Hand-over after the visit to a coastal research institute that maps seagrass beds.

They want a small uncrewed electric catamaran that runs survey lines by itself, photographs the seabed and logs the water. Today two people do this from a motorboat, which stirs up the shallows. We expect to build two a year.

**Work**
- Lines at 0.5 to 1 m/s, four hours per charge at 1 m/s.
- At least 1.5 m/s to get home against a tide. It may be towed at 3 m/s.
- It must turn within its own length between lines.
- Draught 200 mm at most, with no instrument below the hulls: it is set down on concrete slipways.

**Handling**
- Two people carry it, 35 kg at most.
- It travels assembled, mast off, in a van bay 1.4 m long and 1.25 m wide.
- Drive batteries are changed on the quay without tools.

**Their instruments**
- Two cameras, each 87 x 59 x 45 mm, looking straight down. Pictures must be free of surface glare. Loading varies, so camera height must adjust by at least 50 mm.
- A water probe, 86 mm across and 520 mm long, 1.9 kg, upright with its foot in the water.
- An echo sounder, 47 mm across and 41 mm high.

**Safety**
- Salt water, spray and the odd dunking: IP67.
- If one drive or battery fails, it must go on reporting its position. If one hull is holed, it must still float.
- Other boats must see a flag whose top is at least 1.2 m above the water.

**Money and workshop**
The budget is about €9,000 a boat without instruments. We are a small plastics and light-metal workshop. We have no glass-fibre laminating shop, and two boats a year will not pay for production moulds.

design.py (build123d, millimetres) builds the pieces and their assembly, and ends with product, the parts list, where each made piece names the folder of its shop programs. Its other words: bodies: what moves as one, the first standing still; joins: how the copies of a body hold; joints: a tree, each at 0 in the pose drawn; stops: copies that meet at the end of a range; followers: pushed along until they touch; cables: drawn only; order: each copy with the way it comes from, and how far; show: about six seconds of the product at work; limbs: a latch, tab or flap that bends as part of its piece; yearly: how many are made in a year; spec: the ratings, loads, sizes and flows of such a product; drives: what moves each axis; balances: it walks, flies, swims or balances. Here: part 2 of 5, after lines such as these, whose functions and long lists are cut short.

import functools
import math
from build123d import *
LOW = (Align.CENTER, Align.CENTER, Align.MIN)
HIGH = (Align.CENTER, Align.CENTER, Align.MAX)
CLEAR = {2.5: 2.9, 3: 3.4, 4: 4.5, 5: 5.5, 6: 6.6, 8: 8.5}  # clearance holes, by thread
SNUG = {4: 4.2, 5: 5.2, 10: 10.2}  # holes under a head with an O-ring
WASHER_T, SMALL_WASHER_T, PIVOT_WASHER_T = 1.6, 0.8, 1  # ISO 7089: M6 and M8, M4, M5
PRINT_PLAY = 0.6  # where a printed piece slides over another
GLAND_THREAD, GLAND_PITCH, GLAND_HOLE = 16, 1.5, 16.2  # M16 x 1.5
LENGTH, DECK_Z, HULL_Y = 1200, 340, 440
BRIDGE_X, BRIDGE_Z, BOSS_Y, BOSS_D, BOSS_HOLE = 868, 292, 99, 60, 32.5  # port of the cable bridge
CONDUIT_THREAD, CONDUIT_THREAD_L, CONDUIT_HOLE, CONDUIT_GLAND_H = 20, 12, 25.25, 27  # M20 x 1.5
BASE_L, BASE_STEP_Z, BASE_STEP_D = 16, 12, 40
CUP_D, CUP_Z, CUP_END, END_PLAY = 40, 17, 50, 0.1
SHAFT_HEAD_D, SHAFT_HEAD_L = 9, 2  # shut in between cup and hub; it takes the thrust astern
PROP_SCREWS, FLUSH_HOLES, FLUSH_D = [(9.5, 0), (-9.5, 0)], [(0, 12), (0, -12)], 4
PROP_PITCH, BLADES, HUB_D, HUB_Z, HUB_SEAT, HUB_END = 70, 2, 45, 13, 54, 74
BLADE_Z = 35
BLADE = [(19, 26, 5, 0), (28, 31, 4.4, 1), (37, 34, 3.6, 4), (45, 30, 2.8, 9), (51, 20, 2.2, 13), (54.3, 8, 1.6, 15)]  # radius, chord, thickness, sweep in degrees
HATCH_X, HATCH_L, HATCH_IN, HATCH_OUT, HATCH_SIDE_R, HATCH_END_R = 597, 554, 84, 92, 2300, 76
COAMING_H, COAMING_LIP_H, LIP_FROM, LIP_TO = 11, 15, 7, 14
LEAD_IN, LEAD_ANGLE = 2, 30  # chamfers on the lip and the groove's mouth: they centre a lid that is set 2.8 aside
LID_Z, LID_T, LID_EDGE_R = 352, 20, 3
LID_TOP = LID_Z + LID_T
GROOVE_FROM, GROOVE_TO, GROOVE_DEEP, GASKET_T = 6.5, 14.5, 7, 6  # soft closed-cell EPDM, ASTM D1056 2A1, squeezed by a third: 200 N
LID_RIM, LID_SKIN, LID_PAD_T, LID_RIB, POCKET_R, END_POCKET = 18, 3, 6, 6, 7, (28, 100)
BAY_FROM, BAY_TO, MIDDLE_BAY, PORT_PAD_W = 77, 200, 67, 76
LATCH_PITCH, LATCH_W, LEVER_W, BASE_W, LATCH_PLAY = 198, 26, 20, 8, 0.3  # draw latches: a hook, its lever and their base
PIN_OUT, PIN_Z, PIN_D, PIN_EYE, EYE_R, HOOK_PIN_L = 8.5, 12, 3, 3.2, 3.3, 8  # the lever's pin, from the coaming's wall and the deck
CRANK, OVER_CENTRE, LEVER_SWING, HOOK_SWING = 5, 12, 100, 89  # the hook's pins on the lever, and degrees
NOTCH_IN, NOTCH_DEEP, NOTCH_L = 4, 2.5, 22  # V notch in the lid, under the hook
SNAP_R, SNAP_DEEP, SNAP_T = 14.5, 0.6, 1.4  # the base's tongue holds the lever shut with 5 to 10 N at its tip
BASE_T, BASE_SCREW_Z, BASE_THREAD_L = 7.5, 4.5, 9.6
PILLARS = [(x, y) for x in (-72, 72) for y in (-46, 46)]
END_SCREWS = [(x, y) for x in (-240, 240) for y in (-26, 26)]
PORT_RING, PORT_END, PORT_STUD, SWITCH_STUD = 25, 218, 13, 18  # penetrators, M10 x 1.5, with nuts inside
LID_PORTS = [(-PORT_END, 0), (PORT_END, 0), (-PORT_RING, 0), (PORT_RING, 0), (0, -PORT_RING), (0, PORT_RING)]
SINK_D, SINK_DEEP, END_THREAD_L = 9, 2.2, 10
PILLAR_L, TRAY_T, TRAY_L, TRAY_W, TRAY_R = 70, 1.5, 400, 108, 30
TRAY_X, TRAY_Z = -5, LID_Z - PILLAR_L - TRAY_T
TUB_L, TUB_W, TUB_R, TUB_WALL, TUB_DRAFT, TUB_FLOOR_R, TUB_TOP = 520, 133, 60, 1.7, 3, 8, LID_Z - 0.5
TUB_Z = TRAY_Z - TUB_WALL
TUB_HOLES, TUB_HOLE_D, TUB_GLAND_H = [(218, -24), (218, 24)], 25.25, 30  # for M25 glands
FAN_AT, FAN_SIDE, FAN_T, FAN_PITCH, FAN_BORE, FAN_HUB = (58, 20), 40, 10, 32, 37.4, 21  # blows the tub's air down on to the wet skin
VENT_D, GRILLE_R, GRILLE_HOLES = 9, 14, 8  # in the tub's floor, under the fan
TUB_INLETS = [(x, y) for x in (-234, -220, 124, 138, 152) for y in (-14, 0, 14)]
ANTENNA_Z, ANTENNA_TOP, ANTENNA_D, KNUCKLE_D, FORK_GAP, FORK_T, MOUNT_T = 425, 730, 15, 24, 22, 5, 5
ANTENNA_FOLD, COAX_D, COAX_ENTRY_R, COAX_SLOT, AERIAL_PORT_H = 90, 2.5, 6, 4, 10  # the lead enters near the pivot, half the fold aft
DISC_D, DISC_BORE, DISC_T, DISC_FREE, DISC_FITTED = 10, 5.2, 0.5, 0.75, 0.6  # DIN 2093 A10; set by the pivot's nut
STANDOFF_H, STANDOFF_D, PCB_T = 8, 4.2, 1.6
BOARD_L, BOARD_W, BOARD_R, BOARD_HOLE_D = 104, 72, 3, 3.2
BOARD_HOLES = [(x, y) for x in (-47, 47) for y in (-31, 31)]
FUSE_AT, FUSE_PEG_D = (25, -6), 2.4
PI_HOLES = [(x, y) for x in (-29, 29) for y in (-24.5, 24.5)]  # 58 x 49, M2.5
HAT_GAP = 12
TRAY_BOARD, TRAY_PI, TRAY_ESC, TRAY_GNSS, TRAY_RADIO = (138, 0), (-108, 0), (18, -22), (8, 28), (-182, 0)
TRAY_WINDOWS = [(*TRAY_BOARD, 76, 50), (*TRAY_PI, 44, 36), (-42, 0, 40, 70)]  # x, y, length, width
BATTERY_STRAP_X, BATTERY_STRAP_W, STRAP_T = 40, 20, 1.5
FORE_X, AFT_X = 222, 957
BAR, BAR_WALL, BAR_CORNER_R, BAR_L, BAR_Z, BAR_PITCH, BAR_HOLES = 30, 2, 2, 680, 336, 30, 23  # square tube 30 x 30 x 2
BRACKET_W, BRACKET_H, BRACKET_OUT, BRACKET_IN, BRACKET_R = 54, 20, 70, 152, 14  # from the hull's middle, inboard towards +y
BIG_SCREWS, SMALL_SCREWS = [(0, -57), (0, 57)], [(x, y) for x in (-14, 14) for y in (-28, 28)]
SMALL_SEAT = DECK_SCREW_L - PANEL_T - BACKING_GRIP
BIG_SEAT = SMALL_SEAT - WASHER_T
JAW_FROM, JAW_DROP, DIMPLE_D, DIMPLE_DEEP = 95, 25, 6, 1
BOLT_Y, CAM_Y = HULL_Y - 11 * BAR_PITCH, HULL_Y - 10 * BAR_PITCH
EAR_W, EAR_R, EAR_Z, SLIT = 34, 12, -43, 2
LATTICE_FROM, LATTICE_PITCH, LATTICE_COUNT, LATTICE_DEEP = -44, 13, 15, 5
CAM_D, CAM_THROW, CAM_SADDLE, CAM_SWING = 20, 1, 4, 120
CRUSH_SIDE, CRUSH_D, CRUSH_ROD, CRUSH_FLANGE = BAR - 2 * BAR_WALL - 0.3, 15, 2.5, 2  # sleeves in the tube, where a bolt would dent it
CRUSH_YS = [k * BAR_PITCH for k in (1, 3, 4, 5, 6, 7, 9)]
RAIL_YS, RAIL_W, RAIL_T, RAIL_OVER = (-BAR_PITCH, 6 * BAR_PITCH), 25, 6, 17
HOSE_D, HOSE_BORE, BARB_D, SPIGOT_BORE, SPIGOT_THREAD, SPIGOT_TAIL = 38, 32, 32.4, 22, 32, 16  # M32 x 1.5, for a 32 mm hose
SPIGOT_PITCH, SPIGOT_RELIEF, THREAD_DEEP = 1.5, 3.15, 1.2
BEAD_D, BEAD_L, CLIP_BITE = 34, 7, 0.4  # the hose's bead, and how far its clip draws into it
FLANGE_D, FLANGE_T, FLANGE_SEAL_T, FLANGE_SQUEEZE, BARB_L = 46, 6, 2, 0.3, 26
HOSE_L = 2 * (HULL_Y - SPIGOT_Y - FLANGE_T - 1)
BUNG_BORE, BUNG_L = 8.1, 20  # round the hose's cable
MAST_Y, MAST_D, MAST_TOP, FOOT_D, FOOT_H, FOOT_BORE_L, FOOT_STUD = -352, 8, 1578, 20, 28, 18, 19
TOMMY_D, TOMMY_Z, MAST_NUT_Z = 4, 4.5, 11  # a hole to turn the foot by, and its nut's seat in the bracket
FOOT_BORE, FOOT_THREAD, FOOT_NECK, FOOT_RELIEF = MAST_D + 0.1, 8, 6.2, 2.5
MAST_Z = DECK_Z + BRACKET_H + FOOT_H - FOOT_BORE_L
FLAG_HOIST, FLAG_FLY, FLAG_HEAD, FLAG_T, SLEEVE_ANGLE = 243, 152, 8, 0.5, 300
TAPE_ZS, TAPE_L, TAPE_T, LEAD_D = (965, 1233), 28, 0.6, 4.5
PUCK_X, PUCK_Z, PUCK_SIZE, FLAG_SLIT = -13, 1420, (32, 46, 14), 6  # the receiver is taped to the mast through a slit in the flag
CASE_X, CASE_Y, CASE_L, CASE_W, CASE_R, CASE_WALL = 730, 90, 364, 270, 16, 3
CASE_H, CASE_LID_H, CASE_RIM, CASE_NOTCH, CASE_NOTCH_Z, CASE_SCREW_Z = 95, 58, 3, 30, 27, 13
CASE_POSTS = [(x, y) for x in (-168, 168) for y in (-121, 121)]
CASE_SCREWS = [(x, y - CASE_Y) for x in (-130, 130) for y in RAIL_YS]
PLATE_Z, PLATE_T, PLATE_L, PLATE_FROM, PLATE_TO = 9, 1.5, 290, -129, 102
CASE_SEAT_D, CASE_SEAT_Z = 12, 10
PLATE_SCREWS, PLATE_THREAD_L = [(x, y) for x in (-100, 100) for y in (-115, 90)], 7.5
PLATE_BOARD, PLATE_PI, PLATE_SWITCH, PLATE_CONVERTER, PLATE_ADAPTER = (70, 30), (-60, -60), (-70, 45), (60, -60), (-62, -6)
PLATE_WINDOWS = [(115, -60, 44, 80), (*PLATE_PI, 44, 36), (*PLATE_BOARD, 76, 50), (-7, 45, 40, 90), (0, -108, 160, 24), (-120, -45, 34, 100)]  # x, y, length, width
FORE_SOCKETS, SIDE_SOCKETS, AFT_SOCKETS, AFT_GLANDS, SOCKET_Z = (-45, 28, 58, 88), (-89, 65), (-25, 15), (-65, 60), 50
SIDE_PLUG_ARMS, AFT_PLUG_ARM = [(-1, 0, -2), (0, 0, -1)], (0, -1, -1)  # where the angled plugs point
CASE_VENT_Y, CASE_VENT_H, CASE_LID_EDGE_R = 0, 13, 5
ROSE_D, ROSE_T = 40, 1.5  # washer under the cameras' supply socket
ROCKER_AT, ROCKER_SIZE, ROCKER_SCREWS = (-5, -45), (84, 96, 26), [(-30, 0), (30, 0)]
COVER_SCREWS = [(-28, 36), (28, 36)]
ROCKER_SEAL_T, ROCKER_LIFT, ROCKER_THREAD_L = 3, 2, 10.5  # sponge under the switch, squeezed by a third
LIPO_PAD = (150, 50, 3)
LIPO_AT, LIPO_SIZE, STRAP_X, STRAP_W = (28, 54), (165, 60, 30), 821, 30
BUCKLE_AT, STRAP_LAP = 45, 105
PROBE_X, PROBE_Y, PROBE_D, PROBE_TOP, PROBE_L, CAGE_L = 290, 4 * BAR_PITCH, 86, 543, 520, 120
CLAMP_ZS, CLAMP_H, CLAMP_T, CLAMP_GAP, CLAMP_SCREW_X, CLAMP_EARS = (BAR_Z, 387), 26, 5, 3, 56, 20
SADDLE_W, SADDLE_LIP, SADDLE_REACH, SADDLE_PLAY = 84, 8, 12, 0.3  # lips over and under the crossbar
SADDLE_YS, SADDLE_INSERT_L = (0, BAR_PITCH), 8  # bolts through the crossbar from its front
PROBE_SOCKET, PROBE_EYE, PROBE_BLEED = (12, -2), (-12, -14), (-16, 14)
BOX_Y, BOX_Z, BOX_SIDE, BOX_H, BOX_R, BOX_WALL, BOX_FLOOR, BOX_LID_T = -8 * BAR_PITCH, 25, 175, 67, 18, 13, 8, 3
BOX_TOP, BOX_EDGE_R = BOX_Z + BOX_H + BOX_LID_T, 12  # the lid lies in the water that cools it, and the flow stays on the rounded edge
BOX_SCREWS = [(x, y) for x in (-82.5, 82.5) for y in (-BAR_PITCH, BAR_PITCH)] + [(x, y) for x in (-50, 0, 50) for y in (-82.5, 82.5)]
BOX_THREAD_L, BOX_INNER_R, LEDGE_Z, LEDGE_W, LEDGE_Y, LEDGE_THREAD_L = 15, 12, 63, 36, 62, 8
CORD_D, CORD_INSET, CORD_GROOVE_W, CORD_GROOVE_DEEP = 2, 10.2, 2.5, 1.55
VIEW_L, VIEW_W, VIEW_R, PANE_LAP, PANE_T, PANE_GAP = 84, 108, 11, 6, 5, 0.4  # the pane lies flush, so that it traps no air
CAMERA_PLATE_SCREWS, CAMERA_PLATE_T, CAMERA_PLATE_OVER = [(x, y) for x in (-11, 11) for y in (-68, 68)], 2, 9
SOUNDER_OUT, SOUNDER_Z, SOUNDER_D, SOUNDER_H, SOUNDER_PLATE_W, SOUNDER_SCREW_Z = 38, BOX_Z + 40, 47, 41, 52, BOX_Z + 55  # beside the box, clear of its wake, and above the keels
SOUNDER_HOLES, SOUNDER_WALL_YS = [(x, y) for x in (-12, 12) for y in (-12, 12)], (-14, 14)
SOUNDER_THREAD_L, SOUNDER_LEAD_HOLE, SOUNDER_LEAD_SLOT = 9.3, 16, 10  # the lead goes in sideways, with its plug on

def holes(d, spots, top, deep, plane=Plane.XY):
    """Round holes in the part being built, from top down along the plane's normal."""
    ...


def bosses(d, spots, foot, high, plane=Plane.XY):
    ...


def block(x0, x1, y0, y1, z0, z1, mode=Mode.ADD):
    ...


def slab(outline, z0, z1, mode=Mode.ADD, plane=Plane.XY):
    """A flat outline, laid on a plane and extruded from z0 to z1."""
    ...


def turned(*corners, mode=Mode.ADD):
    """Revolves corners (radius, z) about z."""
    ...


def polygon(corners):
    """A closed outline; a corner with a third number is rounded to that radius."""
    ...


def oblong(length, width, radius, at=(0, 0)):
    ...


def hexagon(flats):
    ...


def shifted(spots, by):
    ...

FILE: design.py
@functools.cache
def propeller(hand):
    """Two swept blades on a cup that slides over the rotor; hand 1 is a right-handed screw."""
    with BuildPart() as blade:
        for radius, chord, thick, sweep in BLADE:
            back = math.radians(sweep)
            place = Plane((radius, radius * math.tan(back) * 0.7, BLADE_Z + PROP_PITCH * sweep / 360), (0, 1, 0), (1, 0, 0))
            with BuildSketch(place):
                Ellipse(chord / 2, thick / 2, rotation=math.degrees(math.atan(PROP_PITCH / (2 * math.pi * radius))))
        loft()
    with BuildPart() as prop:
        with BuildSketch(Plane.XZ):
            with BuildLine():
                Polyline((0, HUB_END), (0, HUB_Z), (HUB_D / 2, HUB_Z), (HUB_D / 2, CUP_END))
                Spline((HUB_D / 2, CUP_END), (HUB_D / 2 - 6, HUB_END - 8), (0, HUB_END), tangents=((0, 1), (-1, 0)))
            make_face()
        revolve(axis=Axis.Z)
        with PolarLocations(0, BLADES):
            add(blade.part)
        holes(CUP_D + PRINT_PLAY, [(0, 0)], CUP_END, CUP_END)
        holes(BASE_STEP_D + 2, [(0, 0)], CUP_Z, CUP_Z)  # the lip that keeps weed out
        holes(SHAFT_HEAD_D + PRINT_PLAY, [(0, 0)], CUP_END + SHAFT_HEAD_L + PRINT_PLAY, SHAFT_HEAD_L + PRINT_PLAY)
        holes(CLEAR[3], PROP_SCREWS, HUB_END, HUB_END)
        holes(6.5, PROP_SCREWS, HUB_END, HUB_END - HUB_SEAT)
        holes(FLUSH_D, FLUSH_HOLES, HUB_END, HUB_END)
        if hand < 0:
            mirror(about=Plane.XZ, mode=Mode.REPLACE)
    return prop.part


def make_port_propeller():
    return propeller(-1)


def make_starboard_propeller():
    return propeller(1)


# ---------------------------------------------------------------- hatches


def hatch_outline(inset=0):
    """Straight on the inboard side, curved on the outboard side."""
    with BuildSketch() as outline:
        with Locations((0, inset - HATCH_IN)):
            Rectangle(HATCH_L - 2 * inset, 300, align=(Align.CENTER, Align.MIN))
        with Locations((0, HATCH_OUT - HATCH_SIDE_R)):
            Circle(HATCH_SIDE_R - inset, mode=Mode.INTERSECT)
        fillet(outline.vertices(), HATCH_END_R - inset)
    return outline.sketch


def hatch_band(outer, inner):
    with BuildSketch() as band:
        add(hatch_outline(outer))
        add(hatch_outline(inner), mode=Mode.SUBTRACT)
    return band.sketch


# A latch's place on the lid's edge: x points outward, y along the edge.
LATCHES = [Location((k * LATCH_PITCH, -HATCH_IN, 0), (0, 0, -90)) for k in (-1, 0, 1)] + [
    Location((0, HATCH_OUT - HATCH_SIDE_R, 0), (0, 0, 90 - math.degrees(math.asin(k * LATCH_PITCH / HATCH_SIDE_R)))) * Location((HATCH_SIDE_R, 0, 0)) for k in (-1, 0, 1)]


LEAD_OUTWARD = LEAD_IN * math.tan(math.radians(LEAD_ANGLE))


def tapered_band(outer, inner, z):
    """A band that narrows on both sides from z up, for the height of the lead-in."""
    with BuildPart() as band:
        extrude(Plane.XY.offset(z).location * hatch_outline(outer), amount=LEAD_IN, taper=LEAD_ANGLE)
        extrude(Plane.XY.offset(z).location * hatch_outline(inner), amount=LEAD_IN, taper=-LEAD_ANGLE, mode=Mode.SUBTRACT)
    return band.part


def make_coaming():
    with BuildPart() as coaming:
        slab(hatch_band(0, LIP_TO), 0, COAMING_H)
        slab(hatch_band(LIP_FROM, LIP_TO), COAMING_H, COAMING_LIP_H - LEAD_IN)
        add(tapered_band(LIP_FROM, LIP_TO, COAMING_LIP_H - LEAD_IN))
        for latch in LATCHES:  # blind, so that they lead no water in
            holes(4, [(0, BASE_SCREW_Z)], 0, BASE_THREAD_L, Plane(latch * Plane.YZ.location))
            holes(3.3, [(0, BASE_SCREW_Z)], 0, BASE_THREAD_L + 1.4, Plane(latch * Plane.YZ.location))
    return coaming.part


def lid_pockets():
    """The underside's bays, each with its depth."""
    with BuildSketch() as side_bays:
        with GridLocations(BAY_FROM + BAY_TO, 200 + LID_RIB, 2, 2):
            Rectangle(BAY_TO - BAY_FROM, 200)
        with GridLocations(0, 200 + PORT_PAD_W, 1, 2):
            Rectangle(2 * MIDDLE_BAY, 200)
        add(hatch_outline(LID_RIM), mode=Mode.INTERSECT)
        fillet(side_bays.vertices(), POCKET_R)
    with BuildSketch() as pads:
        Rectangle(2 * MIDDLE_BAY, 200)
        add(hatch_outline(LID_RIM), mode=Mode.INTERSECT)
        fillet(pads.vertices(), POCKET_R)
        with Locations(*LID_PORTS[:2]):
            RectangleRounded(*END_POCKET, POCKET_R)
    return [(side_bays.sketch, LID_T - LID_SKIN), (pads.sketch, LID_T - LID_PAD_T)]


def make_hatch_lid():
    with BuildPart() as notch:
        slab(polygon([(-NOTCH_DEEP, 0), (0, -NOTCH_DEEP), (NOTCH_DEEP, 0)]), -NOTCH_L / 2, NOTCH_L / 2, plane=Plane.XZ)
        with GridLocations(0, NOTCH_L, 1, 2):
            Cone(0, NOTCH_DEEP, NOTCH_DEEP, align=HIGH)
    with BuildPart() as lid:
        slab(hatch_outline(), 0, LID_T)
        fillet(lid.faces().sort_by(Axis.Z)[-1].edges(), LID_EDGE_R)
        with Locations(*[latch * Location((-NOTCH_IN - NOTCH_DEEP, 0, LID_T)) for latch in LATCHES]):
            add(notch.part, mode=Mode.SUBTRACT)
        slab(hatch_band(GROOVE_FROM, GROOVE_TO), 0, GROOVE_DEEP, Mode.SUBTRACT)
        add(tapered_band(GROOVE_FROM - LEAD_OUTWARD, GROOVE_TO + LEAD_OUTWARD, 0), mode=Mode.SUBTRACT)
        for bays, deep in lid_pockets():
            slab(bays, 0, deep, Mode.SUBTRACT)
        holes(SNUG[10], LID_PORTS, LID_T, LID_T)
        holes(SINK_D, PILLARS + END_SCREWS, LID_T, SINK_DEEP)
        holes(SNUG[4], PILLARS, LID_T, LID_T)
        holes(4, END_SCREWS, LID_T - SINK_DEEP, END_THREAD_L)
        holes(3.3, END_SCREWS, LID_T - SINK_DEEP, END_THREAD_L + 2.5)
    return lid.part


def make_hatch_gasket():
    with BuildPart() as gasket:
        slab(hatch_band(LIP_FROM + 0.5, LIP_TO - 0.5), 0, GASKET_T)
    return gasket.part


def about_pin(radius, angle):
    """A place (x, z) on a latch, by its angle about the lever's pin from upright, outward."""
    return PIN_OUT + radius * math.sin(math.radians(angle)), PIN_Z + radius * math.cos(math.radians(angle))


CREST = (-NOTCH_IN, LID_TOP - DECK_Z)  # where the hook bears
DEAD_CENTRE = math.degrees(math.atan2(PIN_OUT - CREST[0], PIN_Z - CREST[1]))
HOOK_PIN = about_pin(CRANK, DEAD_CENTRE - OVER_CENTRE)
POST_FACE, POST_TOP, HOOK_TOP, TONGUE_Z = 4.5, 30, 36, PIN_Z + SNAP_R - LATCH_PLAY - SNAP_T / 2


def make_latch_base():
    """Stands on the deck against the coaming. Its post guides the lid, stops the lever and carries the tongue."""
    under, top = TONGUE_Z - SNAP_T / 2, TONGUE_Z + SNAP_T / 2
    barb = [about_pin(SNAP_R - 0.7, 24), about_pin(SNAP_R + SNAP_DEEP, 13), about_pin(SNAP_R - 0.2, 8.5)]
    with BuildSketch() as side:
        add(polygon([(0, 0), (BASE_T, 0), (BASE_T, PIN_Z - EYE_R), (PIN_OUT, PIN_Z - EYE_R), (PIN_OUT, PIN_Z + EYE_R), (POST_FACE, 19), (POST_FACE, under, 1), (11, under),
                     (barb[0][0], under - 1), *barb, (POST_FACE, top, 0.6), (POST_FACE, POST_TOP), (3.4, POST_TOP), (0.8, POST_TOP - 4.5), (0.8, COAMING_H), (0, COAMING_H - 1)]))
        with Locations((PIN_OUT, PIN_Z)):
            Circle(EYE_R)
            Circle(PIN_D / 2, mode=Mode.SUBTRACT)
    with BuildPart() as base:
        slab(side.sketch, -BASE_W / 2, BASE_W / 2, plane=Plane.XZ)
        holes(CLEAR[4], [(0, BASE_SCREW_Z)], BASE_T, BASE_T, Plane.YZ)
    return base.part


def make_latch_lever():
    """Shut, past dead centre, it covers the hook. Its heel meets the coaming when it is open."""
    heel, face, slot = about_pin(PIN_OUT / math.sin(math.radians(70)), 250 - LEVER_SWING), HOOK_PIN[0] + EYE_R, BASE_W / 2 + LATCH_PLAY
    with BuildSketch() as side:
        add(polygon([(PIN_OUT - EYE_R, PIN_Z), about_pin(EYE_R, 235), heel, (face, HOOK_PIN[1]), (face - 1, 32, 10), (5, 41, 10), (-6, 41, 1.5), (-6, HOOK_TOP + 0.6, 1.5),
                     (POST_FACE, HOOK_TOP + 0.6, 2), (POST_FACE, POST_TOP - 2), (PIN_OUT - 1, 24, 4), (PIN_OUT - 1, 19, 4)]))
        with Locations((PIN_OUT, PIN_Z), HOOK_PIN):
            Circle(EYE_R)
    roof = [(0, POST_TOP - 2), (POST_FACE, POST_TOP - 2), about_pin(SNAP_R + 0.1, -2), about_pin(SNAP_R, 9.5), about_pin(SNAP_R + 4, 22)]
    with BuildPart() as lever:
        slab(side.sketch, -LEVER_W / 2, LEVER_W / 2, plane=Plane.XZ)
        slab(polygon([(0, 0), *roof, (20, 0)]), -slot, slot, Mode.SUBTRACT, Plane.XZ)
        holes(PIN_EYE, [(PIN_OUT, PIN_Z)], LEVER_W / 2, LEVER_W, Plane.XZ)
        holes(PIN_D, [HOOK_PIN], LEVER_W / 2, LEVER_W, Plane.XZ)
    return lever.part


def make_latch():
    """The hook: a frame round the lever. The slope under its nose is square to its pull."""
    (x, z), slot = HOOK_PIN, LEVER_W / 2 + LATCH_PLAY
    slope = Vector(z - CREST[1], CREST[0] - x).normalized()
    tip, throat = (tuple(Vector(CREST) + slope * run)[:2] for run in (2.8, -1.2))
    with BuildSketch() as cheek:
        add(polygon([(x - EYE_R, z), (x + EYE_R, z), (12, 28, 12), (POST_FACE - 1, HOOK_TOP, 6), (-1, HOOK_TOP), (-1, throat[1]), (2.5, throat[1], 2)]))
        with Locations(HOOK_PIN):
            Circle(EYE_R)
            Circle(PIN_EYE / 2, mode=Mode.SUBTRACT)
    with BuildPart() as hook:
        slab(cheek.sketch, -LATCH_W / 2, LATCH_W / 2, plane=Plane.XZ)
        slab(polygon([(-2, 0), (-2, throat[1]), (POST_FACE - 0.1, throat[1]), (POST_FACE - 0.1, HOOK_TOP + 1), (20, HOOK_TOP + 1), (20, 0)]), -slot, slot, Mode.SUBTRACT, Plane.XZ)
        slab(polygon([(-1, throat[1]), throat, (*tip, 0.4), (tip[0] - 2, throat[1], 1), (tip[0] - 2, HOOK_TOP, 2), (-1, HOOK_TOP)]), -LEVER_W / 2, LEVER_W / 2, plane=Plane.XZ)
    return hook.part


def tub_body(inset, over=0):
    """The tub's outside, or what lies inset inside it, continued over its rim; the floor's underside is z = 0."""
    high, lean = TUB_TOP - TUB_Z, math.tan(math.radians(TUB_DRAFT))
    with BuildPart() as body:
        for z in (inset, high + over):
            less = inset + (high - z) * lean
            with BuildSketch(Plane.XY.offset(z)):
                RectangleRounded(TUB_L - 2 * less, TUB_W - 2 * less, TUB_R - less)
        loft(ruled=True)
        fillet(body.faces().sort_by(Axis.Z)[0].edges(), TUB_FLOOR_R - inset)
    return body.part


TUB_VENTS = TUB_INLETS + shifted([tuple(spot.position)[:2] for spot in PolarLocations(GRILLE_R, GRILLE_HOLES)], FAN_AT)
FAN_STUDS = [(k * FAN_PITCH / 2, -k * FAN_PITCH / 2) for k in (-1, 1)]


def make_tub():
    with BuildPart() as tub:
        add(tub_body(0))
        add(tub_body(TUB_WALL, 1), mode=Mode.SUBTRACT)
        holes(CLEAR[4], PILLARS, 5, 5)
        holes(TUB_HOLE_D, TUB_HOLES, 5, 5)
        holes(VENT_D, TUB_VENTS, 5, 5)
    return tub.part


def make_tray():
    with BuildPart() as tray:
        slab(oblong(TRAY_L, TRAY_W, TRAY_R, (TRAY_X, 0)), 0, TRAY_T)
        holes(CLEAR[4], PILLARS, TRAY_T, TRAY_T)
        holes(STANDOFF_D, shifted(BOARD_HOLES, TRAY_BOARD) + shifted(PI_HOLES, TRAY_PI), TRAY_T, TRAY_T)
        holes(FAN_BORE, [FAN_AT], TRAY_T, TRAY_T)
        holes(3, shifted(FAN_STUDS, FAN_AT), TRAY_T, TRAY_T)
        for x, y, length, width in TRAY_WINDOWS:
            slab(oblong(length, width, 8, (x, y)), 0, TRAY_T, Mode.SUBTRACT)
    return tray.part


def make_fan_frame():
    """Its outlet is z = 0."""
    with BuildPart() as frame:
        slab(oblong(FAN_SIDE, FAN_SIDE, 3), 0, FAN_T)
        holes(FAN_BORE, [(0, 0)], FAN_T, FAN_T)
        holes(3.5, [(x, y) for x, _ in FAN_STUDS for _, y in FAN_STUDS], FAN_T, FAN_T)
        bosses(FAN_HUB, [(0, 0)], 0, 2)
        with PolarLocations((FAN_HUB + FAN_BORE) / 4, 3):
            Box((FAN_BORE - FAN_HUB) / 2 + 2, 3.8, 2, align=LOW)
    return frame.part


def make_fan_rotor():
    with BuildPart() as rotor:
        bosses(FAN_HUB, [(0, 0)], 2.4, FAN_T - 3)
        with PolarLocations(FAN_BORE / 2 - 1.5, 7):
            with Locations((0, 0, FAN_T / 2 + 1)):
                Box(8.5, 9, 0.8, rotation=(38, 0, 0), align=(Align.MAX, Align.CENTER, Align.CENTER))
    return rotor.part


def make_power_board():
    with BuildPart() as board:
        slab(oblong(BOARD_L, BOARD_W, BOARD_R), 0, PCB_T)
        holes(BOARD_HOLE_D, BOARD_HOLES, PCB_T, PCB_T)
        holes(FUSE_PEG_D, [FUSE_AT], PCB_T, PCB_T)
    return board.part


def make_computer():
    with BuildPart() as board:
        slab(oblong(85, 56, 3, (10, 0)), 0, PCB_T)
        holes(2.7, PI_HOLES, PCB_T, PCB_T)
        for y, wide, high in ((-19, 13, 16), (-1, 13, 16), (17.5, 16, 13.5)):  # USB and network sockets
            block(36, 54.5, y - wide / 2, y + wide / 2, PCB_T, PCB_T + high)
        block(-25.4, 25.4, 22, 27, PCB_T, PCB_T + 8.5)  # pin header
        block(-11, 4, -3, 12, PCB_T, PCB_T + 6)  # processor and its heat sink
        block(-25, -16, -28, -21, PCB_T, PCB_T + 3.2)  # supply socket
    return board.part


def make_autopilot():
    with BuildPart() as board:
        slab(oblong(65, 56, 3), 0, PCB_T)
        holes(2.7, PI_HOLES, PCB_T, PCB_T)
        block(-25.4, 25.4, 22, 27, 8.5 - HAT_GAP, 0)  # socket for the computer's header
        block(-20, 20, -27, -19.5, PCB_T, PCB_T + 8.5)  # pulse outputs
        for y in (-10, 2, 14):
            block(26, 32, y - 4.5, y + 4.5, PCB_T, PCB_T + 4.5)
        block(-6, 0, -3, 3, PCB_T, PCB_T + 1)  # inertial sensors and compass
    return board.part


def module(size, fins=0):
    """A cased electronics module or a pad, with cooling fins on top if it has any."""
    with BuildPart() as case:
        slab(oblong(size[0], size[1], 2), 0, size[2])
        if fins:
            with Locations((0, 0, size[2])):
                with GridLocations(0, size[1] / (fins + 1), 1, fins):
                    Box(size[0] - 16, 2, 3, align=HIGH, mode=Mode.SUBTRACT)
    return case.part


def penetrator(head_d, head_h, bore=0):
    """M10 x 1.5, with an O-ring under its head."""
    with BuildPart() as plug:
        bosses(head_d, [(0, 0)], 0, head_h)
        chamfer(plug.faces().sort_by(Axis.Z)[-1].edges(), 1)
        with PolarLocations(head_d / 2 + 1.5, 6):
            with Locations((0, 0, 2.5)):
                Cylinder(3, head_h, align=LOW, mode=Mode.SUBTRACT)
        bosses(10, [(0, 0)], -PORT_STUD, PORT_STUD)
        holes(bore, [(0, 0)], head_h, 30) if bore else slab(hexagon(5), head_h - 3, head_h, Mode.SUBTRACT)
    return plug.part


def post(d, high):
    """A round fitting for a lid's M10 port."""
    with BuildPart() as fitting:
        slab(hexagon(17), 0, 6)
        turned((0, -PORT_STUD), (5, -PORT_STUD), (5, 6), (d / 2, 6), (d / 2, high, d / 2 - 2), (0, high))
    return fitting.part


def make_switch_body():
    with BuildPart() as body:
        slab(hexagon(17), 0, 7)
        bosses(10, [(0, 0)], -SWITCH_STUD, SWITCH_STUD)
        holes(6.1, [(0, 0)], 7, 12)
    return body.part


def make_switch_knob():
    with BuildPart() as knob:
        turned((0, -4.9), (3, -4.9), (3, 7.1), (9, 7.1), (9, 33, 1.5), (0, 33))
        with PolarLocations(9.6, 12):
            with Locations((0, 0, 12)):
                Cylinder(1.3, 25, align=LOW, mode=Mode.SUBTRACT)
    return knob.part


MOUNT_SCREWS = shifted(END_SCREWS[:2], (PORT_END, 0))
PIVOT_H = ANTENNA_Z - LID_TOP


def make_antenna_mount():
    """A fork over the forward port of the starboard lid; its front wall and rear bar stop the antenna."""
    outer, front, rest = FORK_GAP / 2 + FORK_T, -ANTENNA_D / 2, PIVOT_H - ANTENNA_D / 2
    with BuildPart() as mount:
        slab(polygon([(-42, -14, 8), (-29, -35, 8), (-10, -33, 8), (0, -outer), (21, -outer), (21, outer), (0, outer), (-10, 33, 8), (-29, 35, 8), (-42, 14, 8)]), 0, MOUNT_T)
        slab(polygon([(-39, 0), (21, 0), (21, rest), (12, PIVOT_H + 10, 8), (front, PIVOT_H + 19), (front - 6, PIVOT_H + 19, 3)]), -outer, outer, plane=Plane.XZ)
        room = [(-13, -1), (14, -1), (14, rest - 8), (16, rest - 8), (16, rest), (30, rest), (30, 90), (front, 90), (front, PIVOT_H + 14), (-13, PIVOT_H + 8)]
        slab(polygon(room), -FORK_GAP / 2, FORK_GAP / 2, Mode.SUBTRACT, Plane.XZ)
        holes(CLEAR[5], [(0, PIVOT_H)], outer, 2 * outer, Plane.XZ)
        holes(CLEAR[4], MOUNT_SCREWS, MOUNT_T, MOUNT_T)
    return mount.part


def make_antenna():
    """About its pivot; a disc spring and its washer take up the rest of the fork."""
    high = ANTENNA_TOP - ANTENNA_Z
    with BuildPart() as antenna:
        bosses(ANTENNA_D, [(0, 0)], 0, high)
        split(bisect_by=Plane((0, 0, high - 4), z_dir=(-0.5, 0, 1)), keep=Keep.BOTTOM)
        bosses(KNUCKLE_D, [(0, 0)], -FORK_GAP / 2, FORK_GAP - PIVOT_WASHER_T - DISC_FITTED, Plane.XZ)
        holes(5.2, [(0, 0)], FORK_GAP, 2 * FORK_GAP, Plane.XZ)
        notch = polygon([(COAX_ENTRY_R, -3), (KNUCKLE_D / 2, -10), (KNUCKLE_D / 2, 10), (COAX_ENTRY_R, 3)])  # for the lead
        slab(notch.rotate(Axis.Z, ANTENNA_FOLD / 2 - 90), -COAX_SLOT / 2, COAX_SLOT / 2, Mode.SUBTRACT, Plane.XZ)
    return antenna.part


def make_disc_spring():
    """Unloaded; fitted, it presses with 245 N."""
    with BuildPart() as disc:
        turned((DISC_D / 2, 0), (DISC_D / 2, DISC_T), (DISC_BORE / 2, DISC_FREE), (DISC_BORE / 2, DISC_FREE - DISC_T))
    return disc.part


def inline_plug(d, length):
    """A mated pair, along x."""
    with BuildPart() as plug:
        Cylinder(d / 2, length, rotation=(0, 90, 0))
        chamfer(plug.edges().filter_by(GeomType.CIRCLE), 1)
    return plug.part


# ---------------------------------------------------------------- frame


BAR_YS = [(k - BAR_HOLES // 2) * BAR_PITCH for k in range(BAR_HOLES)]


def make_crossbar():
    with BuildPart() as bar:
        slab(oblong(BAR, BAR, BAR_CORNER_R), -BAR_L / 2, BAR_L / 2, plane=Plane.XZ)
        block(-BAR / 2 + BAR_WALL, BAR / 2 - BAR_WALL, -BAR_L, BAR_L, -BAR / 2 + BAR_WALL, BAR / 2 - BAR_WALL, Mode.SUBTRACT)
        holes(CLEAR[8], [(0, y) for y in BAR_YS], BAR, 2 * BAR)
        holes(CLEAR[8], [(y, 0) for y in BAR_YS], BAR, 2 * BAR, Plane.YZ)
    return bar.part


def make_crush_block():
    """Half a crossbar's crossed sleeves, on four rods. Its flange is shut in between the tube's end and the bracket."""
    end, corner = BAR_L / 2, (CLEAR[8] + CRUSH_ROD) / 2 + 0.4
    with BuildPart() as ladder:
        slab(oblong(BAR - 1, BAR - 1, BAR_CORNER_R), -end - CRUSH_FLANGE, -end, plane=Plane.XZ)
        with BuildSketch(Plane.XZ.offset(-end)):
            with GridLocations(2 * corner, 2 * corner, 2, 2):
                Rectangle(CRUSH_ROD, CRUSH_ROD)
        extrude(amount=end - CRUSH_YS[0])
        sleeves = ((Plane.XY, [(0, y) for y in CRUSH_YS]), (Plane.YZ, [(y, 0) for y in CRUSH_YS]))
        for (plane, spots), d in zip(sleeves, (CRUSH_D, CRUSH_D - 1)):
            bosses(d, spots, -CRUSH_SIDE / 2, CRUSH_SIDE, plane)
        for (plane, spots), d in zip(sleeves, (9.2, 9)):
            holes(d, spots, BAR, 2 * BAR, plane)
    return ladder.part


@functools.cache
def bracket(mast):
    """Lies on the deck at z = 0, about the hull's middle. Its slit jaw takes the crossbar."""
    half, bar_z, socket = BRACKET_W / 2, BAR_Z - DECK_Z, (BAR + PRINT_PLAY) / 2
    with BuildPart() as part:
        slab(polygon([(-half, -BRACKET_OUT, BRACKET_R), (half, -BRACKET_OUT, BRACKET_R), (half, BRACKET_IN, 3), (-half, BRACKET_IN, 3)]), 0, BRACKET_H)
        fillet(part.faces().sort_by(Axis.Z)[-1].edges(), 2)
        slab(oblong(BRACKET_W, BRACKET_IN - JAW_FROM, 3, (0, (BRACKET_IN + JAW_FROM) / 2)), -JAW_DROP, 0)
        slab(polygon([(CAM_Y - 26, -JAW_DROP), (CAM_Y - EAR_R, EAR_Z - EAR_R, EAR_R - 1), (CAM_Y + EAR_R, EAR_Z - EAR_R, EAR_R - 1), (CAM_Y + EAR_R, -JAW_DROP)]),
            -EAR_W / 2, EAR_W / 2, plane=Plane.YZ)
        block(-socket, socket, HULL_Y - BAR_L / 2 - CRUSH_FLANGE, BRACKET_IN, bar_z - socket, bar_z + socket, Mode.SUBTRACT)
        chamfer(part.faces().sort_by(Axis.Y)[-1].inner_wires()[0].edges(), 1)
        block(-SLIT / 2, SLIT / 2, BOLT_Y - 6, BRACKET_IN, EAR_Z - EAR_R, bar_z, Mode.SUBTRACT)
        block(-3, 3, BOLT_Y + 2, CAM_Y, BRACKET_H - 4, BRACKET_H, Mode.SUBTRACT)
        holes(CLEAR[8], [(BOLT_Y, bar_z), (CAM_Y, bar_z)], half, BRACKET_W, Plane.YZ)
        holes(CLEAR[6], [(CAM_Y, EAR_Z)], half, BRACKET_W, Plane.YZ)
        with BuildSketch() as lattice:
            for k in range(LATTICE_COUNT):
                y, (base, apex) = LATTICE_FROM + k * LATTICE_PITCH, ((4, 15.5), (15.5, 4))[k % 2]
                add(polygon([(y - 9.5, base), (y + 9.5, base), (y, apex)]))
        slab(lattice.sketch, half - LATTICE_DEEP, half, Mode.SUBTRACT, Plane.YZ)
        slab(lattice.sketch, -half, LATTICE_DEEP - half, Mode.SUBTRACT, Plane.YZ)
        holes(DIMPLE_D, [(0, 0)], BRACKET_H, DIMPLE_DEEP)
        slab(oblong(38, 40, 6), 0, BRACKET_H - 4, Mode.SUBTRACT)  # hollow underneath
        slab(oblong(14, 92, 4), 0, BRACKET_H - 4, Mode.SUBTRACT)
        holes(CLEAR[6], BIG_SCREWS, BRACKET_H, BRACKET_H)
        holes(15, BIG_SCREWS, BRACKET_H, BRACKET_H - BIG_SEAT)
        holes(CLEAR[4], SMALL_SCREWS, BRACKET_H, BRACKET_H)
        holes(8.5, SMALL_SCREWS, BRACKET_H, BRACKET_H - SMALL_SEAT)
        if mast:
            holes(CLEAR[8], [(0, HULL_Y + MAST_Y)], BRACKET_H, BRACKET_H)
            slab(hexagon(13.3).translate((0, HULL_Y + MAST_Y)), 0, MAST_NUT_Z, Mode.SUBTRACT)
    return part.part


def make_bracket():
    return bracket(False)


def make_mast_bracket():
    return bracket(True)


CAM_PIVOT = CAM_SADDLE + CAM_D / 2 + CAM_THROW


def make_cam_stud():
    """With its saddle, which bears on z = 0, and its cross pin."""
    with BuildPart() as stud:
        bosses(8, [(0, 0)], -68, 68 + CAM_PIVOT)
        bosses(18, [(0, 0)], 0, CAM_SADDLE)
        bosses(9, [(0, CAM_PIVOT)], -12, 24, Plane.YZ)
    return stud.part


def make_cam_lever():
    """Shut, with the handle towards +y: it draws the bracket's slit jaw on to the crossbar."""
    with BuildPart() as lever:
        bosses(CAM_D, [(0, CAM_PIVOT - CAM_THROW)], -10, 20, Plane.YZ)
        slab(polygon([(0, 16), (22, 14, 20), (46, 11, 1.5), (46, 15, 1.5), (24, 20, 20), (0, 22)]), -7, 7, plane=Plane.YZ)
        holes(9.1, [(0, CAM_PIVOT)], 10, 20, Plane.YZ)
        block(-4.2, 4.2, -CAM_D, 4.2, 0, 2 * CAM_D, Mode.SUBTRACT)
    return lever.part


def rail_screws():
    return [(CASE_X + x, 0) for x in sorted({x for x, _ in CASE_SCREWS})]


def make_rail():
    with BuildPart() as rail:
        block(FORE_X - RAIL_OVER, AFT_X + RAIL_OVER, -RAIL_W / 2, RAIL_W / 2, 0, RAIL_T)
        holes(CLEAR[8], [(FORE_X, 0), (AFT_X, 0)], RAIL_T, RAIL_T)
        holes(5, rail_screws(), RAIL_T, RAIL_T)
    return rail.part


def make_hose_spigot():
    """The flange's seat is z = 0; the thread goes through the hull towards -z."""
    thread, root, barb, end = SPIGOT_THREAD / 2, SPIGOT_THREAD / 2 - THREAD_DEEP, BARB_D / 2, FLANGE_T + BARB_L
    with BuildPart() as spigot:
        turned((SPIGOT_BORE / 2, -SPIGOT_TAIL), (root, -SPIGOT_TAIL), (thread, THREAD_DEEP - SPIGOT_TAIL), (thread, -SPIGOT_RELIEF), (root, -SPIGOT_RELIEF), (root, 0), (FLANGE_D / 2, 0),
               (FLANGE_D / 2, FLANGE_T - 0.5), (FLANGE_D / 2 - 0.5, FLANGE_T), (barb, FLANGE_T), (barb, end - BEAD_L), (BEAD_D / 2, end - BEAD_L), (BEAD_D / 2, end - 4),
               (barb - 1.2, end), (SPIGOT_BORE / 2, end))
    return spigot.part


def ring(outer, bore, high):
    with BuildPart() as part:
        bosses(outer, [(0, 0)], 0, high)
        holes(bore, [(0, 0)], high, high)
    return part.part


def make_spigot_seal():
    return ring(FLANGE_D, BOSS_HOLE, FLANGE_SEAL_T)


def make_bridge_hose():
    return ring(HOSE_D, HOSE_BORE, HOSE_L)


def make_hose_bung():
    """Keeps the water of a holed hull from the other; its slit is not drawn"""
    return ring(SPIGOT_BORE, BUNG_BORE, BUNG_L)


def make_hose_clip():
    with BuildPart() as clip:
        add(ring(HOSE_D + 1.4 - 2 * CLIP_BITE, HOSE_D - 2 * CLIP_BITE, 9))
        block(-9, 9, HOSE_D / 2, HOSE_D / 2 + 8, -1, 10)
        slab(hexagon(7).translate((HOSE_D / 2 + 4.5, 4.5)), 9, 15, plane=Plane.YZ)
    return clip.part

def make_mast_foot():
    thread, neck = FOOT_THREAD / 2, FOOT_NECK / 2
    with BuildPart() as foot:
        turned((0, -FOOT_STUD), (neck, -FOOT_STUD), (thread, thread - neck - FOOT_STUD), (thread, -FOOT_RELIEF), (neck, -FOOT_RELIEF), (neck, 0),
               (FOOT_D / 2, 0), (FOOT_D / 2, FOOT_H - 1), (FOOT_D / 2 - 1, FOOT_H), (0, FOOT_H))
        holes(FOOT_BORE, [(0, 0)], FOOT_H, FOOT_BORE_L)
        holes(TOMMY_D, [(0, TOMMY_Z)], FOOT_D, 2 * FOOT_D, Plane.YZ)
    return foot.part


def make_mast():
    with BuildPart() as mast:
        Cylinder(MAST_D / 2, MAST_TOP - MAST_Z, align=LOW)
    return mast.part


SLEEVE_R = MAST_D / 2 + 0.05


def flag_slit():
    return oblong(FLAG_SLIT, TAPE_L + 4, 2, (PUCK_X - PUCK_SIZE[0] / 2 + 1, PUCK_Z - MAST_TOP + FLAG_HOIST))


def make_flag():
    """About the mast, from the flag's foot; the sleeve wraps round it."""
    with BuildPart() as flag:
        slab(polygon([(0, 0), (0, FLAG_HOIST), (-FLAG_HEAD, FLAG_HOIST), (-FLAG_FLY, 0)]), SLEEVE_R, SLEEVE_R + FLAG_T, plane=Plane.XZ)
        with BuildSketch(Plane.YZ):
            with Locations((-SLEEVE_R, 0)):
                Rectangle(FLAG_T, FLAG_HOIST, align=(Align.MAX, Align.MIN))
        revolve(axis=Axis.Z, revolution_arc=SLEEVE_ANGLE)
        slab(flag_slit(), 0, MAST_D, Mode.SUBTRACT, Plane.XZ)
    return flag.part


LEAD_OUT = (MAST_D + LEAD_D) / 2 + 0.3  # the lead's distance from the mast's axis


def make_tape():
    """Wound round the mast and the lead beside it."""
    with BuildPart() as tape:
        for grow, mode in ((TAPE_T, Mode.ADD), (0, Mode.SUBTRACT)):
            with BuildSketch():
                with BuildLine() as rounds:
                    CenterArc((0, 0), MAST_D / 2 + grow, 0, 360)
                    CenterArc((-LEAD_OUT, 0), LEAD_D / 2 + 0.4 + grow, 0, 360)
                make_hull(rounds.edges())
            extrude(amount=TAPE_L / 2, both=True, mode=mode)
    return tape.part


def make_receiver_tape():
    """Wound round the flag's sleeve and the receiver."""
    sleeve, (wide, _, thick) = SLEEVE_R + FLAG_T, PUCK_SIZE
    with BuildSketch() as inside:
        with BuildLine() as held:
            CenterArc((0, 0), sleeve, 0, 360)
            add(polygon([(PUCK_X + a * wide / 2, -sleeve - b * thick) for a, b in ((-1, 0), (1, 0), (1, 1), (-1, 1))]).edges())
        make_hull(held.edges())
    with BuildSketch() as band:
        offset(inside.sketch, TAPE_T, mode=Mode.ADD)
        add(inside.sketch, mode=Mode.SUBTRACT)
    with BuildPart() as tape:
        slab(band.sketch, -TAPE_L / 2, TAPE_L / 2)
    return tape.part


# ---------------------------------------------------------------- data case, about the middle of its floor


def on_wall(wall, along, arm=(0, 0, -1)):
    """A connector's place on the case; z points out."""
    spot, normal = {"fore": ((-CASE_L / 2, along), (-1, 0, 0)), "aft": ((CASE_L / 2, along), (1, 0, 0)), "port": ((along, -CASE_W / 2), (0, -1, 0))}[wall]
    return Plane((*spot, SOCKET_Z), arm, normal).location


SOCKET_PLACES = [
    *[on_wall("fore", y) for y in FORE_SOCKETS],
    *[on_wall("port", x, arm) for x, arm in zip(SIDE_SOCKETS, SIDE_PLUG_ARMS)],
    *[on_wall("aft", y, AFT_PLUG_ARM) for y in AFT_SOCKETS],
]
GLAND_PLACES = [on_wall("aft", y) for y in AFT_GLANDS]
CASE_VENT = on_wall("fore", CASE_VENT_Y)
ROSE = SOCKET_PLACES[len(FORE_SOCKETS) + 1]
SOCKET_SEATS = [place * Location((0, 0, ROSE_T * (place is ROSE))) for place in SOCKET_PLACES]


def make_case():
    with BuildPart() as case:
        slab(oblong(CASE_L, CASE_W, CASE_R), 0, CASE_H)
        fillet(case.faces().sort_by(Axis.Z)[0].edges(), 5)
        slab(oblong(CASE_L + 2 * CASE_RIM, CASE_W + 2 * CASE_RIM, CASE_R + CASE_RIM), CASE_H - 6, CASE_H)
        slab(oblong(CASE_L - 2 * CASE_WALL, CASE_W - 2 * CASE_WALL, CASE_R - CASE_WALL), CASE_WALL, CASE_H, Mode.SUBTRACT)
        bosses(24, CASE_POSTS, CASE_H - 30, 30)
        holes(8, CASE_POSTS, CASE_H, 22)
        bosses(CASE_SEAT_D, CASE_SCREWS, CASE_WALL, CASE_SEAT_Z - CASE_WALL)
        holes(SNUG[5], CASE_SCREWS, CASE_SEAT_Z, CASE_SEAT_Z)
        bosses(10, PLATE_SCREWS, CASE_WALL, PLATE_Z - CASE_WALL)
        holes(3, PLATE_SCREWS, PLATE_Z, PLATE_THREAD_L)
        for place in [*SOCKET_PLACES, *GLAND_PLACES, CASE_VENT]:
            holes(GLAND_HOLE, [(0, 0)], 1, CASE_WALL + 2, Plane(place))
    return case.part


def make_case_lid():
    def cross(inset):
        x, y, notch = CASE_L / 2 - inset, CASE_W / 2 - inset, CASE_NOTCH
        corner = [(x, y - notch, 2), (x - notch, y - notch, 12 + inset), (x - notch, y, 2)]
        return polygon([(sx * a, sy * b, r) for sx, sy in ((1, 1), (-1, 1), (-1, -1), (1, -1)) for a, b, r in corner[::sx * sy]])

    with BuildPart() as lid:
        slab(oblong(CASE_L, CASE_W, CASE_R), 0, CASE_LID_H)
        fillet(lid.faces().sort_by(Axis.Z)[-1].edges(), CASE_LID_EDGE_R)
        slab(cross(0), 0, CASE_LID_H, Mode.INTERSECT)
        slab(oblong(CASE_L, CASE_W, CASE_R), 0, CASE_NOTCH_Z)
        slab(oblong(CASE_L + 2 * CASE_RIM, CASE_W + 2 * CASE_RIM, CASE_R + CASE_RIM), 0, 5)
        slab(cross(CASE_WALL), 0, CASE_LID_H - CASE_WALL, Mode.SUBTRACT)
        holes(CLEAR[8], CASE_POSTS, CASE_NOTCH_Z, CASE_NOTCH_Z)
        holes(21, CASE_POSTS, CASE_NOTCH_Z, CASE_NOTCH_Z - CASE_SCREW_Z)
        with Locations(*[(x, math.copysign(CASE_W / 2, y)) for x, y in CASE_POSTS]):  # seats for hinges
            Box(15, 12, 21, align=LOW, mode=Mode.SUBTRACT)
        holes(CLEAR[4], shifted(ROCKER_SCREWS, ROCKER_AT), CASE_LID_H, CASE_WALL)
        holes(12, [ROCKER_AT], CASE_LID_H, CASE_WALL)
    return lid.part


def make_case_lid_screw():
    with BuildPart() as screw:
        turned((0, -30), (3.2, -30), (4, -29), (4, 0), (10, 0), (10, 13, 3), (0, 13))
        block(-11, 11, -1, 1, 10, 13, Mode.SUBTRACT)
    return screw.part


def make_case_plate():
    with BuildPart() as plate:
        slab(oblong(PLATE_L, PLATE_TO - PLATE_FROM, 6, (0, (PLATE_FROM + PLATE_TO) / 2)), 0, PLATE_T)
        for x, y, length, width in PLATE_WINDOWS:
            slab(oblong(length, width, 8, (x, y)), 0, PLATE_T, Mode.SUBTRACT)
        holes(CASE_SEAT_D + 1, CASE_SCREWS, PLATE_T, PLATE_T)
        holes(CLEAR[3], PLATE_SCREWS, PLATE_T, PLATE_T)
        holes(STANDOFF_D, shifted(BOARD_HOLES, PLATE_BOARD) + shifted(PI_HOLES, PLATE_PI), PLATE_T, PLATE_T)
    return plate.part


def make_covered_switch():
    length, width, high = ROCKER_SIZE
    with BuildPart() as housing:
        slab(oblong(length, width, 9), 0, high)
        chamfer(housing.faces().sort_by(Axis.Z)[-1].edges(), 4)
        with BuildSketch(Plane.XY.offset(11)):  # seam of the cover
            RectangleRounded(length + 2, width + 2, 10)
            RectangleRounded(length - 2, width - 2, 8, mode=Mode.SUBTRACT)
        extrude(amount=1, mode=Mode.SUBTRACT)
        slab(oblong(52, 52, 4), high - 2, high, Mode.SUBTRACT)  # membrane over two rockers
        with Locations((0, 0, high - 2)):
            with GridLocations(23, 0, 2, 1):
                Box(21, 44, 1.5, align=LOW)
        block(-22, 22, -width / 2, -width / 2 + 1.5, 3, high - 4, Mode.SUBTRACT)  # the cover's catch, in its frame
        block(-20.5, 20.5, -width / 2 - 0.5, -width / 2 + 2, 4.5, high - 4)
        bosses(3, [(-14, 9), (14, 9)], width / 2, 1.3, Plane.XZ)
        holes(7, COVER_SCREWS, high, 2.5)
        bosses(6, COVER_SCREWS, high - 2.5, 1.8)
        holes(4, ROCKER_SCREWS, ROCKER_THREAD_L, ROCKER_THREAD_L)
        holes(12, [(0, 0)], 6, 6)
    return housing.part


def make_switch_gasket():
    with BuildPart() as gasket:
        slab(oblong(ROCKER_SIZE[0] - 2, ROCKER_SIZE[1] - 2, 8), 0, ROCKER_SEAL_T)
        holes(CLEAR[4], ROCKER_SCREWS, ROCKER_SEAL_T, ROCKER_SEAL_T)
        holes(12, [(0, 0)], ROCKER_SEAL_T, ROCKER_SEAL_T)
    return gasket.part


def make_payload_battery():
    with BuildPart() as pack:
        Box(*LIPO_SIZE, align=LOW)
        fillet(pack.edges(), 5)
        slab(oblong(LIPO_SIZE[1] - 12, LIPO_SIZE[2] - 12, 8, (0, LIPO_SIZE[2] / 2)), -LIPO_SIZE[0] / 2, 1.5 - LIPO_SIZE[0] / 2, Mode.SUBTRACT, Plane.YZ)  # end cap
    return pack.part


def make_case_strap():
    """In (y, z) of the boat: under the rails, round the case and over its battery."""
    side, under, top = CASE_W / 2 + CASE_RIM, -RAIL_T, CASE_H + CASE_LID_H
    over = top + LIPO_PAD[2] + LIPO_SIZE[2]
    near, far = (LIPO_AT[1] + k * (LIPO_SIZE[1] / 2 - 2) for k in (-1, 1))
    inside = polygon([(-side, under), (RAIL_YS[1] - CASE_Y + RAIL_W / 2, under), (side, 0), (side, CASE_H + 5), (CASE_W / 2, top), (far, over),
                      (near, over), (-CASE_W / 2, top), (-side, CASE_H + 5)])
    with BuildSketch() as loop:
        offset(inside, STRAP_T, mode=Mode.ADD)
        add(inside, mode=Mode.SUBTRACT)
    with BuildPart() as strap:
        slab(loop.sketch, -STRAP_W / 2, STRAP_W / 2, plane=Plane.YZ)
        with Locations(Plane((0, near, over), (0, -CASE_W / 2 - near, top - over), (0, top - over, near + CASE_W / 2)).offset(STRAP_T / 2)):  # buckle, and the end folded back
            with Locations((BUCKLE_AT, 0)):
                Box(8, STRAP_W + 8, 5, align=LOW)
                Box(STRAP_LAP, STRAP_W, 1.5 * STRAP_T, align=(Align.MIN, Align.CENTER, Align.MIN))
    return strap.part


def make_panel_socket():
    """M12, front mounted in an M16 hole."""
    with BuildPart() as socket:
        turned((0, -15), (8, -15), (8, 0), (10, 0), (10, 3.6), (9.6, 4), (6, 4), (6, -5), (0, -5))
    return socket.part


PLUG_L, PLUG_BEND, PLUG_ARM = 52, 24, 26


def cable_plug(angled):
    """M12, screwed home in a socket whose flange lies on z = 0."""
    with BuildPart() as plug:
        turned((0, -4.5), (6, -4.5), (6, 4), (9, 4), (9, 13), (7.5, 13), (7.5, PLUG_BEND), (0, PLUG_BEND))
        if angled:
            with Locations((0, 0, PLUG_BEND)):
                Sphere(8)
            bosses(15, [(0, PLUG_BEND)], 0, PLUG_ARM, Plane.YZ)
        else:
            turned((0, PLUG_BEND), (7.5, PLUG_BEND), (7.5, PLUG_L - 12), (5.5, PLUG_L), (0, PLUG_L))
    return plug.part


GLAND_H = 23


def cable_gland(thread):
    """M16, M20 or M25 x 1.5. Body, sealing ring, seal and dome nut are drawn as one, with the seal open"""
    flats, body, high, stud, bore = {16: (19, 5.5, GLAND_H, 8, 10), 20: (24, 6, CONDUIT_GLAND_H, 9, 14), 25: (30, 7.2, TUB_GLAND_H, 9, 17)}[thread]
    r, dome, shoulder = thread / 2, flats / 2 - 0.5, round(0.64 * high)
    with BuildPart() as gland:
        slab(hexagon(flats), 0, body)
        slab(hexagon(flats), body + 1, shoulder)
        turned((0, -stud), (r - 0.7, -stud), (r, 0.7 - stud), (r, shoulder), (dome, shoulder), (dome, high, 3.5), (0, high))
        holes(bore, [(0, 0)], high, high + stud)
    return gland.part


def make_case_vent():
    """A membrane under a slotted cap."""
    r = GLAND_THREAD / 2
    with BuildPart() as vent:
        slab(hexagon(19), 0, 5)
        turned((0, -8), (r - 0.7, -8), (r, -7.3), (r, 5), (9.5, 5), (9.5, CASE_VENT_H, 3), (0, CASE_VENT_H))
        with PolarLocations(9.5, 6):
            with Locations((0, 0, 5)):
                Box(3, 5, 2, align=LOW, mode=Mode.SUBTRACT)
        holes(8, [(0, 0)], 4, 12)
    return vent.part


def thin_nut(thread, flats, high):
    with BuildPart() as nut:
        slab(hexagon(flats), 0, high)
        holes(thread, [(0, 0)], high, high)
    return nut.part


XT_L, BALANCE_SIZE = 30, (8, 13, 4.5)


def make_power_plug():
    """A mated XT90 pair, along x."""
    outline = polygon([(-11, -5.5, 1), (7, -5.5), (11, -2), (11, 2), (7, 5.5), (-11, 5.5, 1)])
    with BuildPart() as plug:
        slab(outline, -XT_L / 2, XT_L / 2, plane=Plane.YZ)
        with BuildSketch(Plane.YZ.offset(3)):  # seam between the halves
            Rectangle(24, 13)
            add(offset(outline, -0.6, mode=Mode.PRIVATE), mode=Mode.SUBTRACT)
        extrude(amount=0.6, mode=Mode.SUBTRACT)
        with Locations(*[(x, -2, z) for x in (-6, 9) for z in (-5.5, 5.5)]):  # finger grips
            Box(7, 12, 1.4, mode=Mode.SUBTRACT)
    return plug.part


def make_balance_plug():
    """Along x; two ribs key it."""
    length, width, high = BALANCE_SIZE
    with BuildPart() as plug:
        Box(length, width, high)
        with GridLocations(0, width - 4, 1, 2):
            Box(length, 1, high / 2 + 0.8, align=LOW)
    return plug.part


# ---------------------------------------------------------------- probe, about its own axis


def make_probe():
    """Its top is z = 0."""
    r, foot = PROBE_D / 2, -PROBE_L
    with BuildPart() as probe:
        turned((0, 0), (r, 0, 3), (r, -38), (r - 0.8, -38.5), (r, -39), (r, foot, 3), (0, foot))
        holes(PROBE_D - 8, [(0, 0)], foot + CAGE_L, CAGE_L - 5)  # guard round the sensors
        for plane in (Plane.XZ, Plane.YZ):
            slab(oblong(32, CAGE_L - 24, 15, (0, foot + CAGE_L / 2)), -r - 1, r + 1, Mode.SUBTRACT, plane)
        bosses(12, [(-16, -16), (16, -16), (-16, 16), (16, 16)], foot + CAGE_L - 70, 70)
        with PolarLocations(r - 7, 6, start_angle=15):  # the cap's screws
            Cylinder(3.5, 4, align=LOW)
        with BuildSketch(Plane.XY.offset(4)):
            with PolarLocations(r - 7, 6, start_angle=15):
                add(hexagon(3))
        extrude(amount=-2.5, mode=Mode.SUBTRACT)
        bosses(10, [PROBE_BLEED], 0, 16)
        for d, out in ((8, 13), (4, 18)):  # its nipple
            bosses(d, [(PROBE_BLEED[1], 11)], PROBE_BLEED[0], -out, Plane.YZ)
        bosses(20, [PROBE_SOCKET], 0, 5)
        bosses(12, [PROBE_SOCKET], 5, 12)
    return probe.part


def make_probe_eye():
    """The lifting eye, one with the probe."""
    with BuildPart() as eye:
        bosses(20, [(0, 0)], 0, 7)
        bosses(6, [(0, 0)], 7, 72)
        with Locations(Location((0, 0, 89), (90, 0, 55))):
            Torus(10, 2.5, rotation=(0, 0, 20))
    return eye.part


PROBE_PLUG_L = 96


def make_probe_plug():
    with BuildPart() as plug:
        turned((5.8, 5), (12, 5), (12, 56, 2), (8, 58), (5, PROBE_PLUG_L), (0, PROBE_PLUG_L), (0, 17), (5.8, 17))
    return plug.part


SADDLE_BACK, SADDLE_HALF = FORE_X + BAR / 2 - PROBE_X, (BAR + SADDLE_PLAY) / 2 + SADDLE_LIP


def make_probe_holder():
    """Two slit collars on a saddle that is bolted to the back of the forward crossbar."""
    with BuildSketch() as collar:
        Circle(PROBE_D / 2 + CLAMP_T)
        add(polygon([(SADDLE_BACK, -SADDLE_W / 2), (-20, -SADDLE_W / 2), (-20, SADDLE_W / 2), (SADDLE_BACK, SADDLE_W / 2)]))
        add(oblong(24, CLAMP_EARS, 3, (CLAMP_SCREW_X - 4, 0)))
    with BuildPart() as holder:
        for z in CLAMP_ZS:
            slab(collar.sketch, z - CLAMP_H / 2, z + CLAMP_H / 2)
        block(SADDLE_BACK, SADDLE_BACK + 9, -16, 16, CLAMP_ZS[0], CLAMP_ZS[1])
        slab(oblong(SADDLE_REACH + 9, SADDLE_W, 6, (SADDLE_BACK + (9 - SADDLE_REACH) / 2, 0)), BAR_Z - SADDLE_HALF, BAR_Z + SADDLE_HALF)
        block(SADDLE_BACK - BAR, SADDLE_BACK, -SADDLE_W, SADDLE_W, BAR_Z - SADDLE_HALF + SADDLE_LIP, BAR_Z + SADDLE_HALF - SADDLE_LIP, Mode.SUBTRACT)
        holes(PROBE_D + 0.3, [(0, 0)], PROBE_TOP, PROBE_TOP)
        block(0, PROBE_D, -CLAMP_GAP / 2, CLAMP_GAP / 2, 0, PROBE_TOP, Mode.SUBTRACT)
        holes(9, [(y, BAR_Z) for y in SADDLE_YS], 0, -SADDLE_BACK, Plane.YZ)
        holes(CLEAR[5], [(CLAMP_SCREW_X, z) for z in CLAMP_ZS], CLAMP_EARS, 2 * CLAMP_EARS, Plane.XZ)
    return holder.part


# ---------------------------------------------------------------- camera box, about the middle of its underside


def box_outline(inset=0):
    return oblong(BOX_SIDE - 2 * inset, BOX_SIDE - 2 * inset, BOX_R - inset / 2)


def cord_band(width):
    with BuildSketch() as band:
        for grow, mode in ((width / 2, Mode.ADD), (-width / 2, Mode.SUBTRACT)):
            RectangleRounded(BOX_SIDE - 2 * (CORD_INSET - grow), BOX_SIDE - 2 * (CORD_INSET - grow), BOX_INNER_R + BOX_WALL - CORD_INSET + grow, mode=mode)
    return band.sketch


def housing_pockets():
    """Each with the height of its floor."""
    inside = BOX_SIDE - 2 * BOX_WALL
    half = inside / 2
    quarter = [(half, half, BOX_INNER_R), (LEDGE_W / 2, half, BOX_INNER_R - 2), (LEDGE_W / 2, LEDGE_Y, 2)]
    well = polygon([(sx * a, sy * b, r) for sx, sy in ((1, 1), (-1, 1), (-1, -1), (1, -1)) for a, b, r in quarter[::sx * sy]])
    return [(oblong(inside, inside, BOX_INNER_R), LEDGE_Z), (well, BOX_FLOOR), (oblong(VIEW_L, VIEW_W, VIEW_R), PANE_T)]


def pane_outline(gap=0):
    return oblong(VIEW_L + 2 * (PANE_LAP + gap), VIEW_W + 2 * (PANE_LAP + gap), VIEW_R + 4 + gap)


def make_camera_housing():
    with BuildPart() as housing:
        slab(box_outline(), 0, BOX_H)
        fillet(housing.faces().sort_by(Axis.Z)[0].edges(), BOX_EDGE_R)
        for outline, floor in housing_pockets():
            slab(outline, floor, BOX_H, Mode.SUBTRACT)
        slab(pane_outline(PANE_GAP), 0, PANE_T, Mode.SUBTRACT)
        slab(cord_band(CORD_GROOVE_W), BOX_H - CORD_GROOVE_DEEP, BOX_H, Mode.SUBTRACT)
        holes(4, BOX_SCREWS, BOX_H, BOX_THREAD_L)
        holes(3, CAMERA_PLATE_SCREWS, LEDGE_Z, LEDGE_THREAD_L)
        holes(4, [(x, SOUNDER_SCREW_Z - BOX_Z) for x in SOUNDER_WALL_YS], -BOX_SIDE / 2, -SOUNDER_THREAD_L, Plane.XZ)
    return housing.part
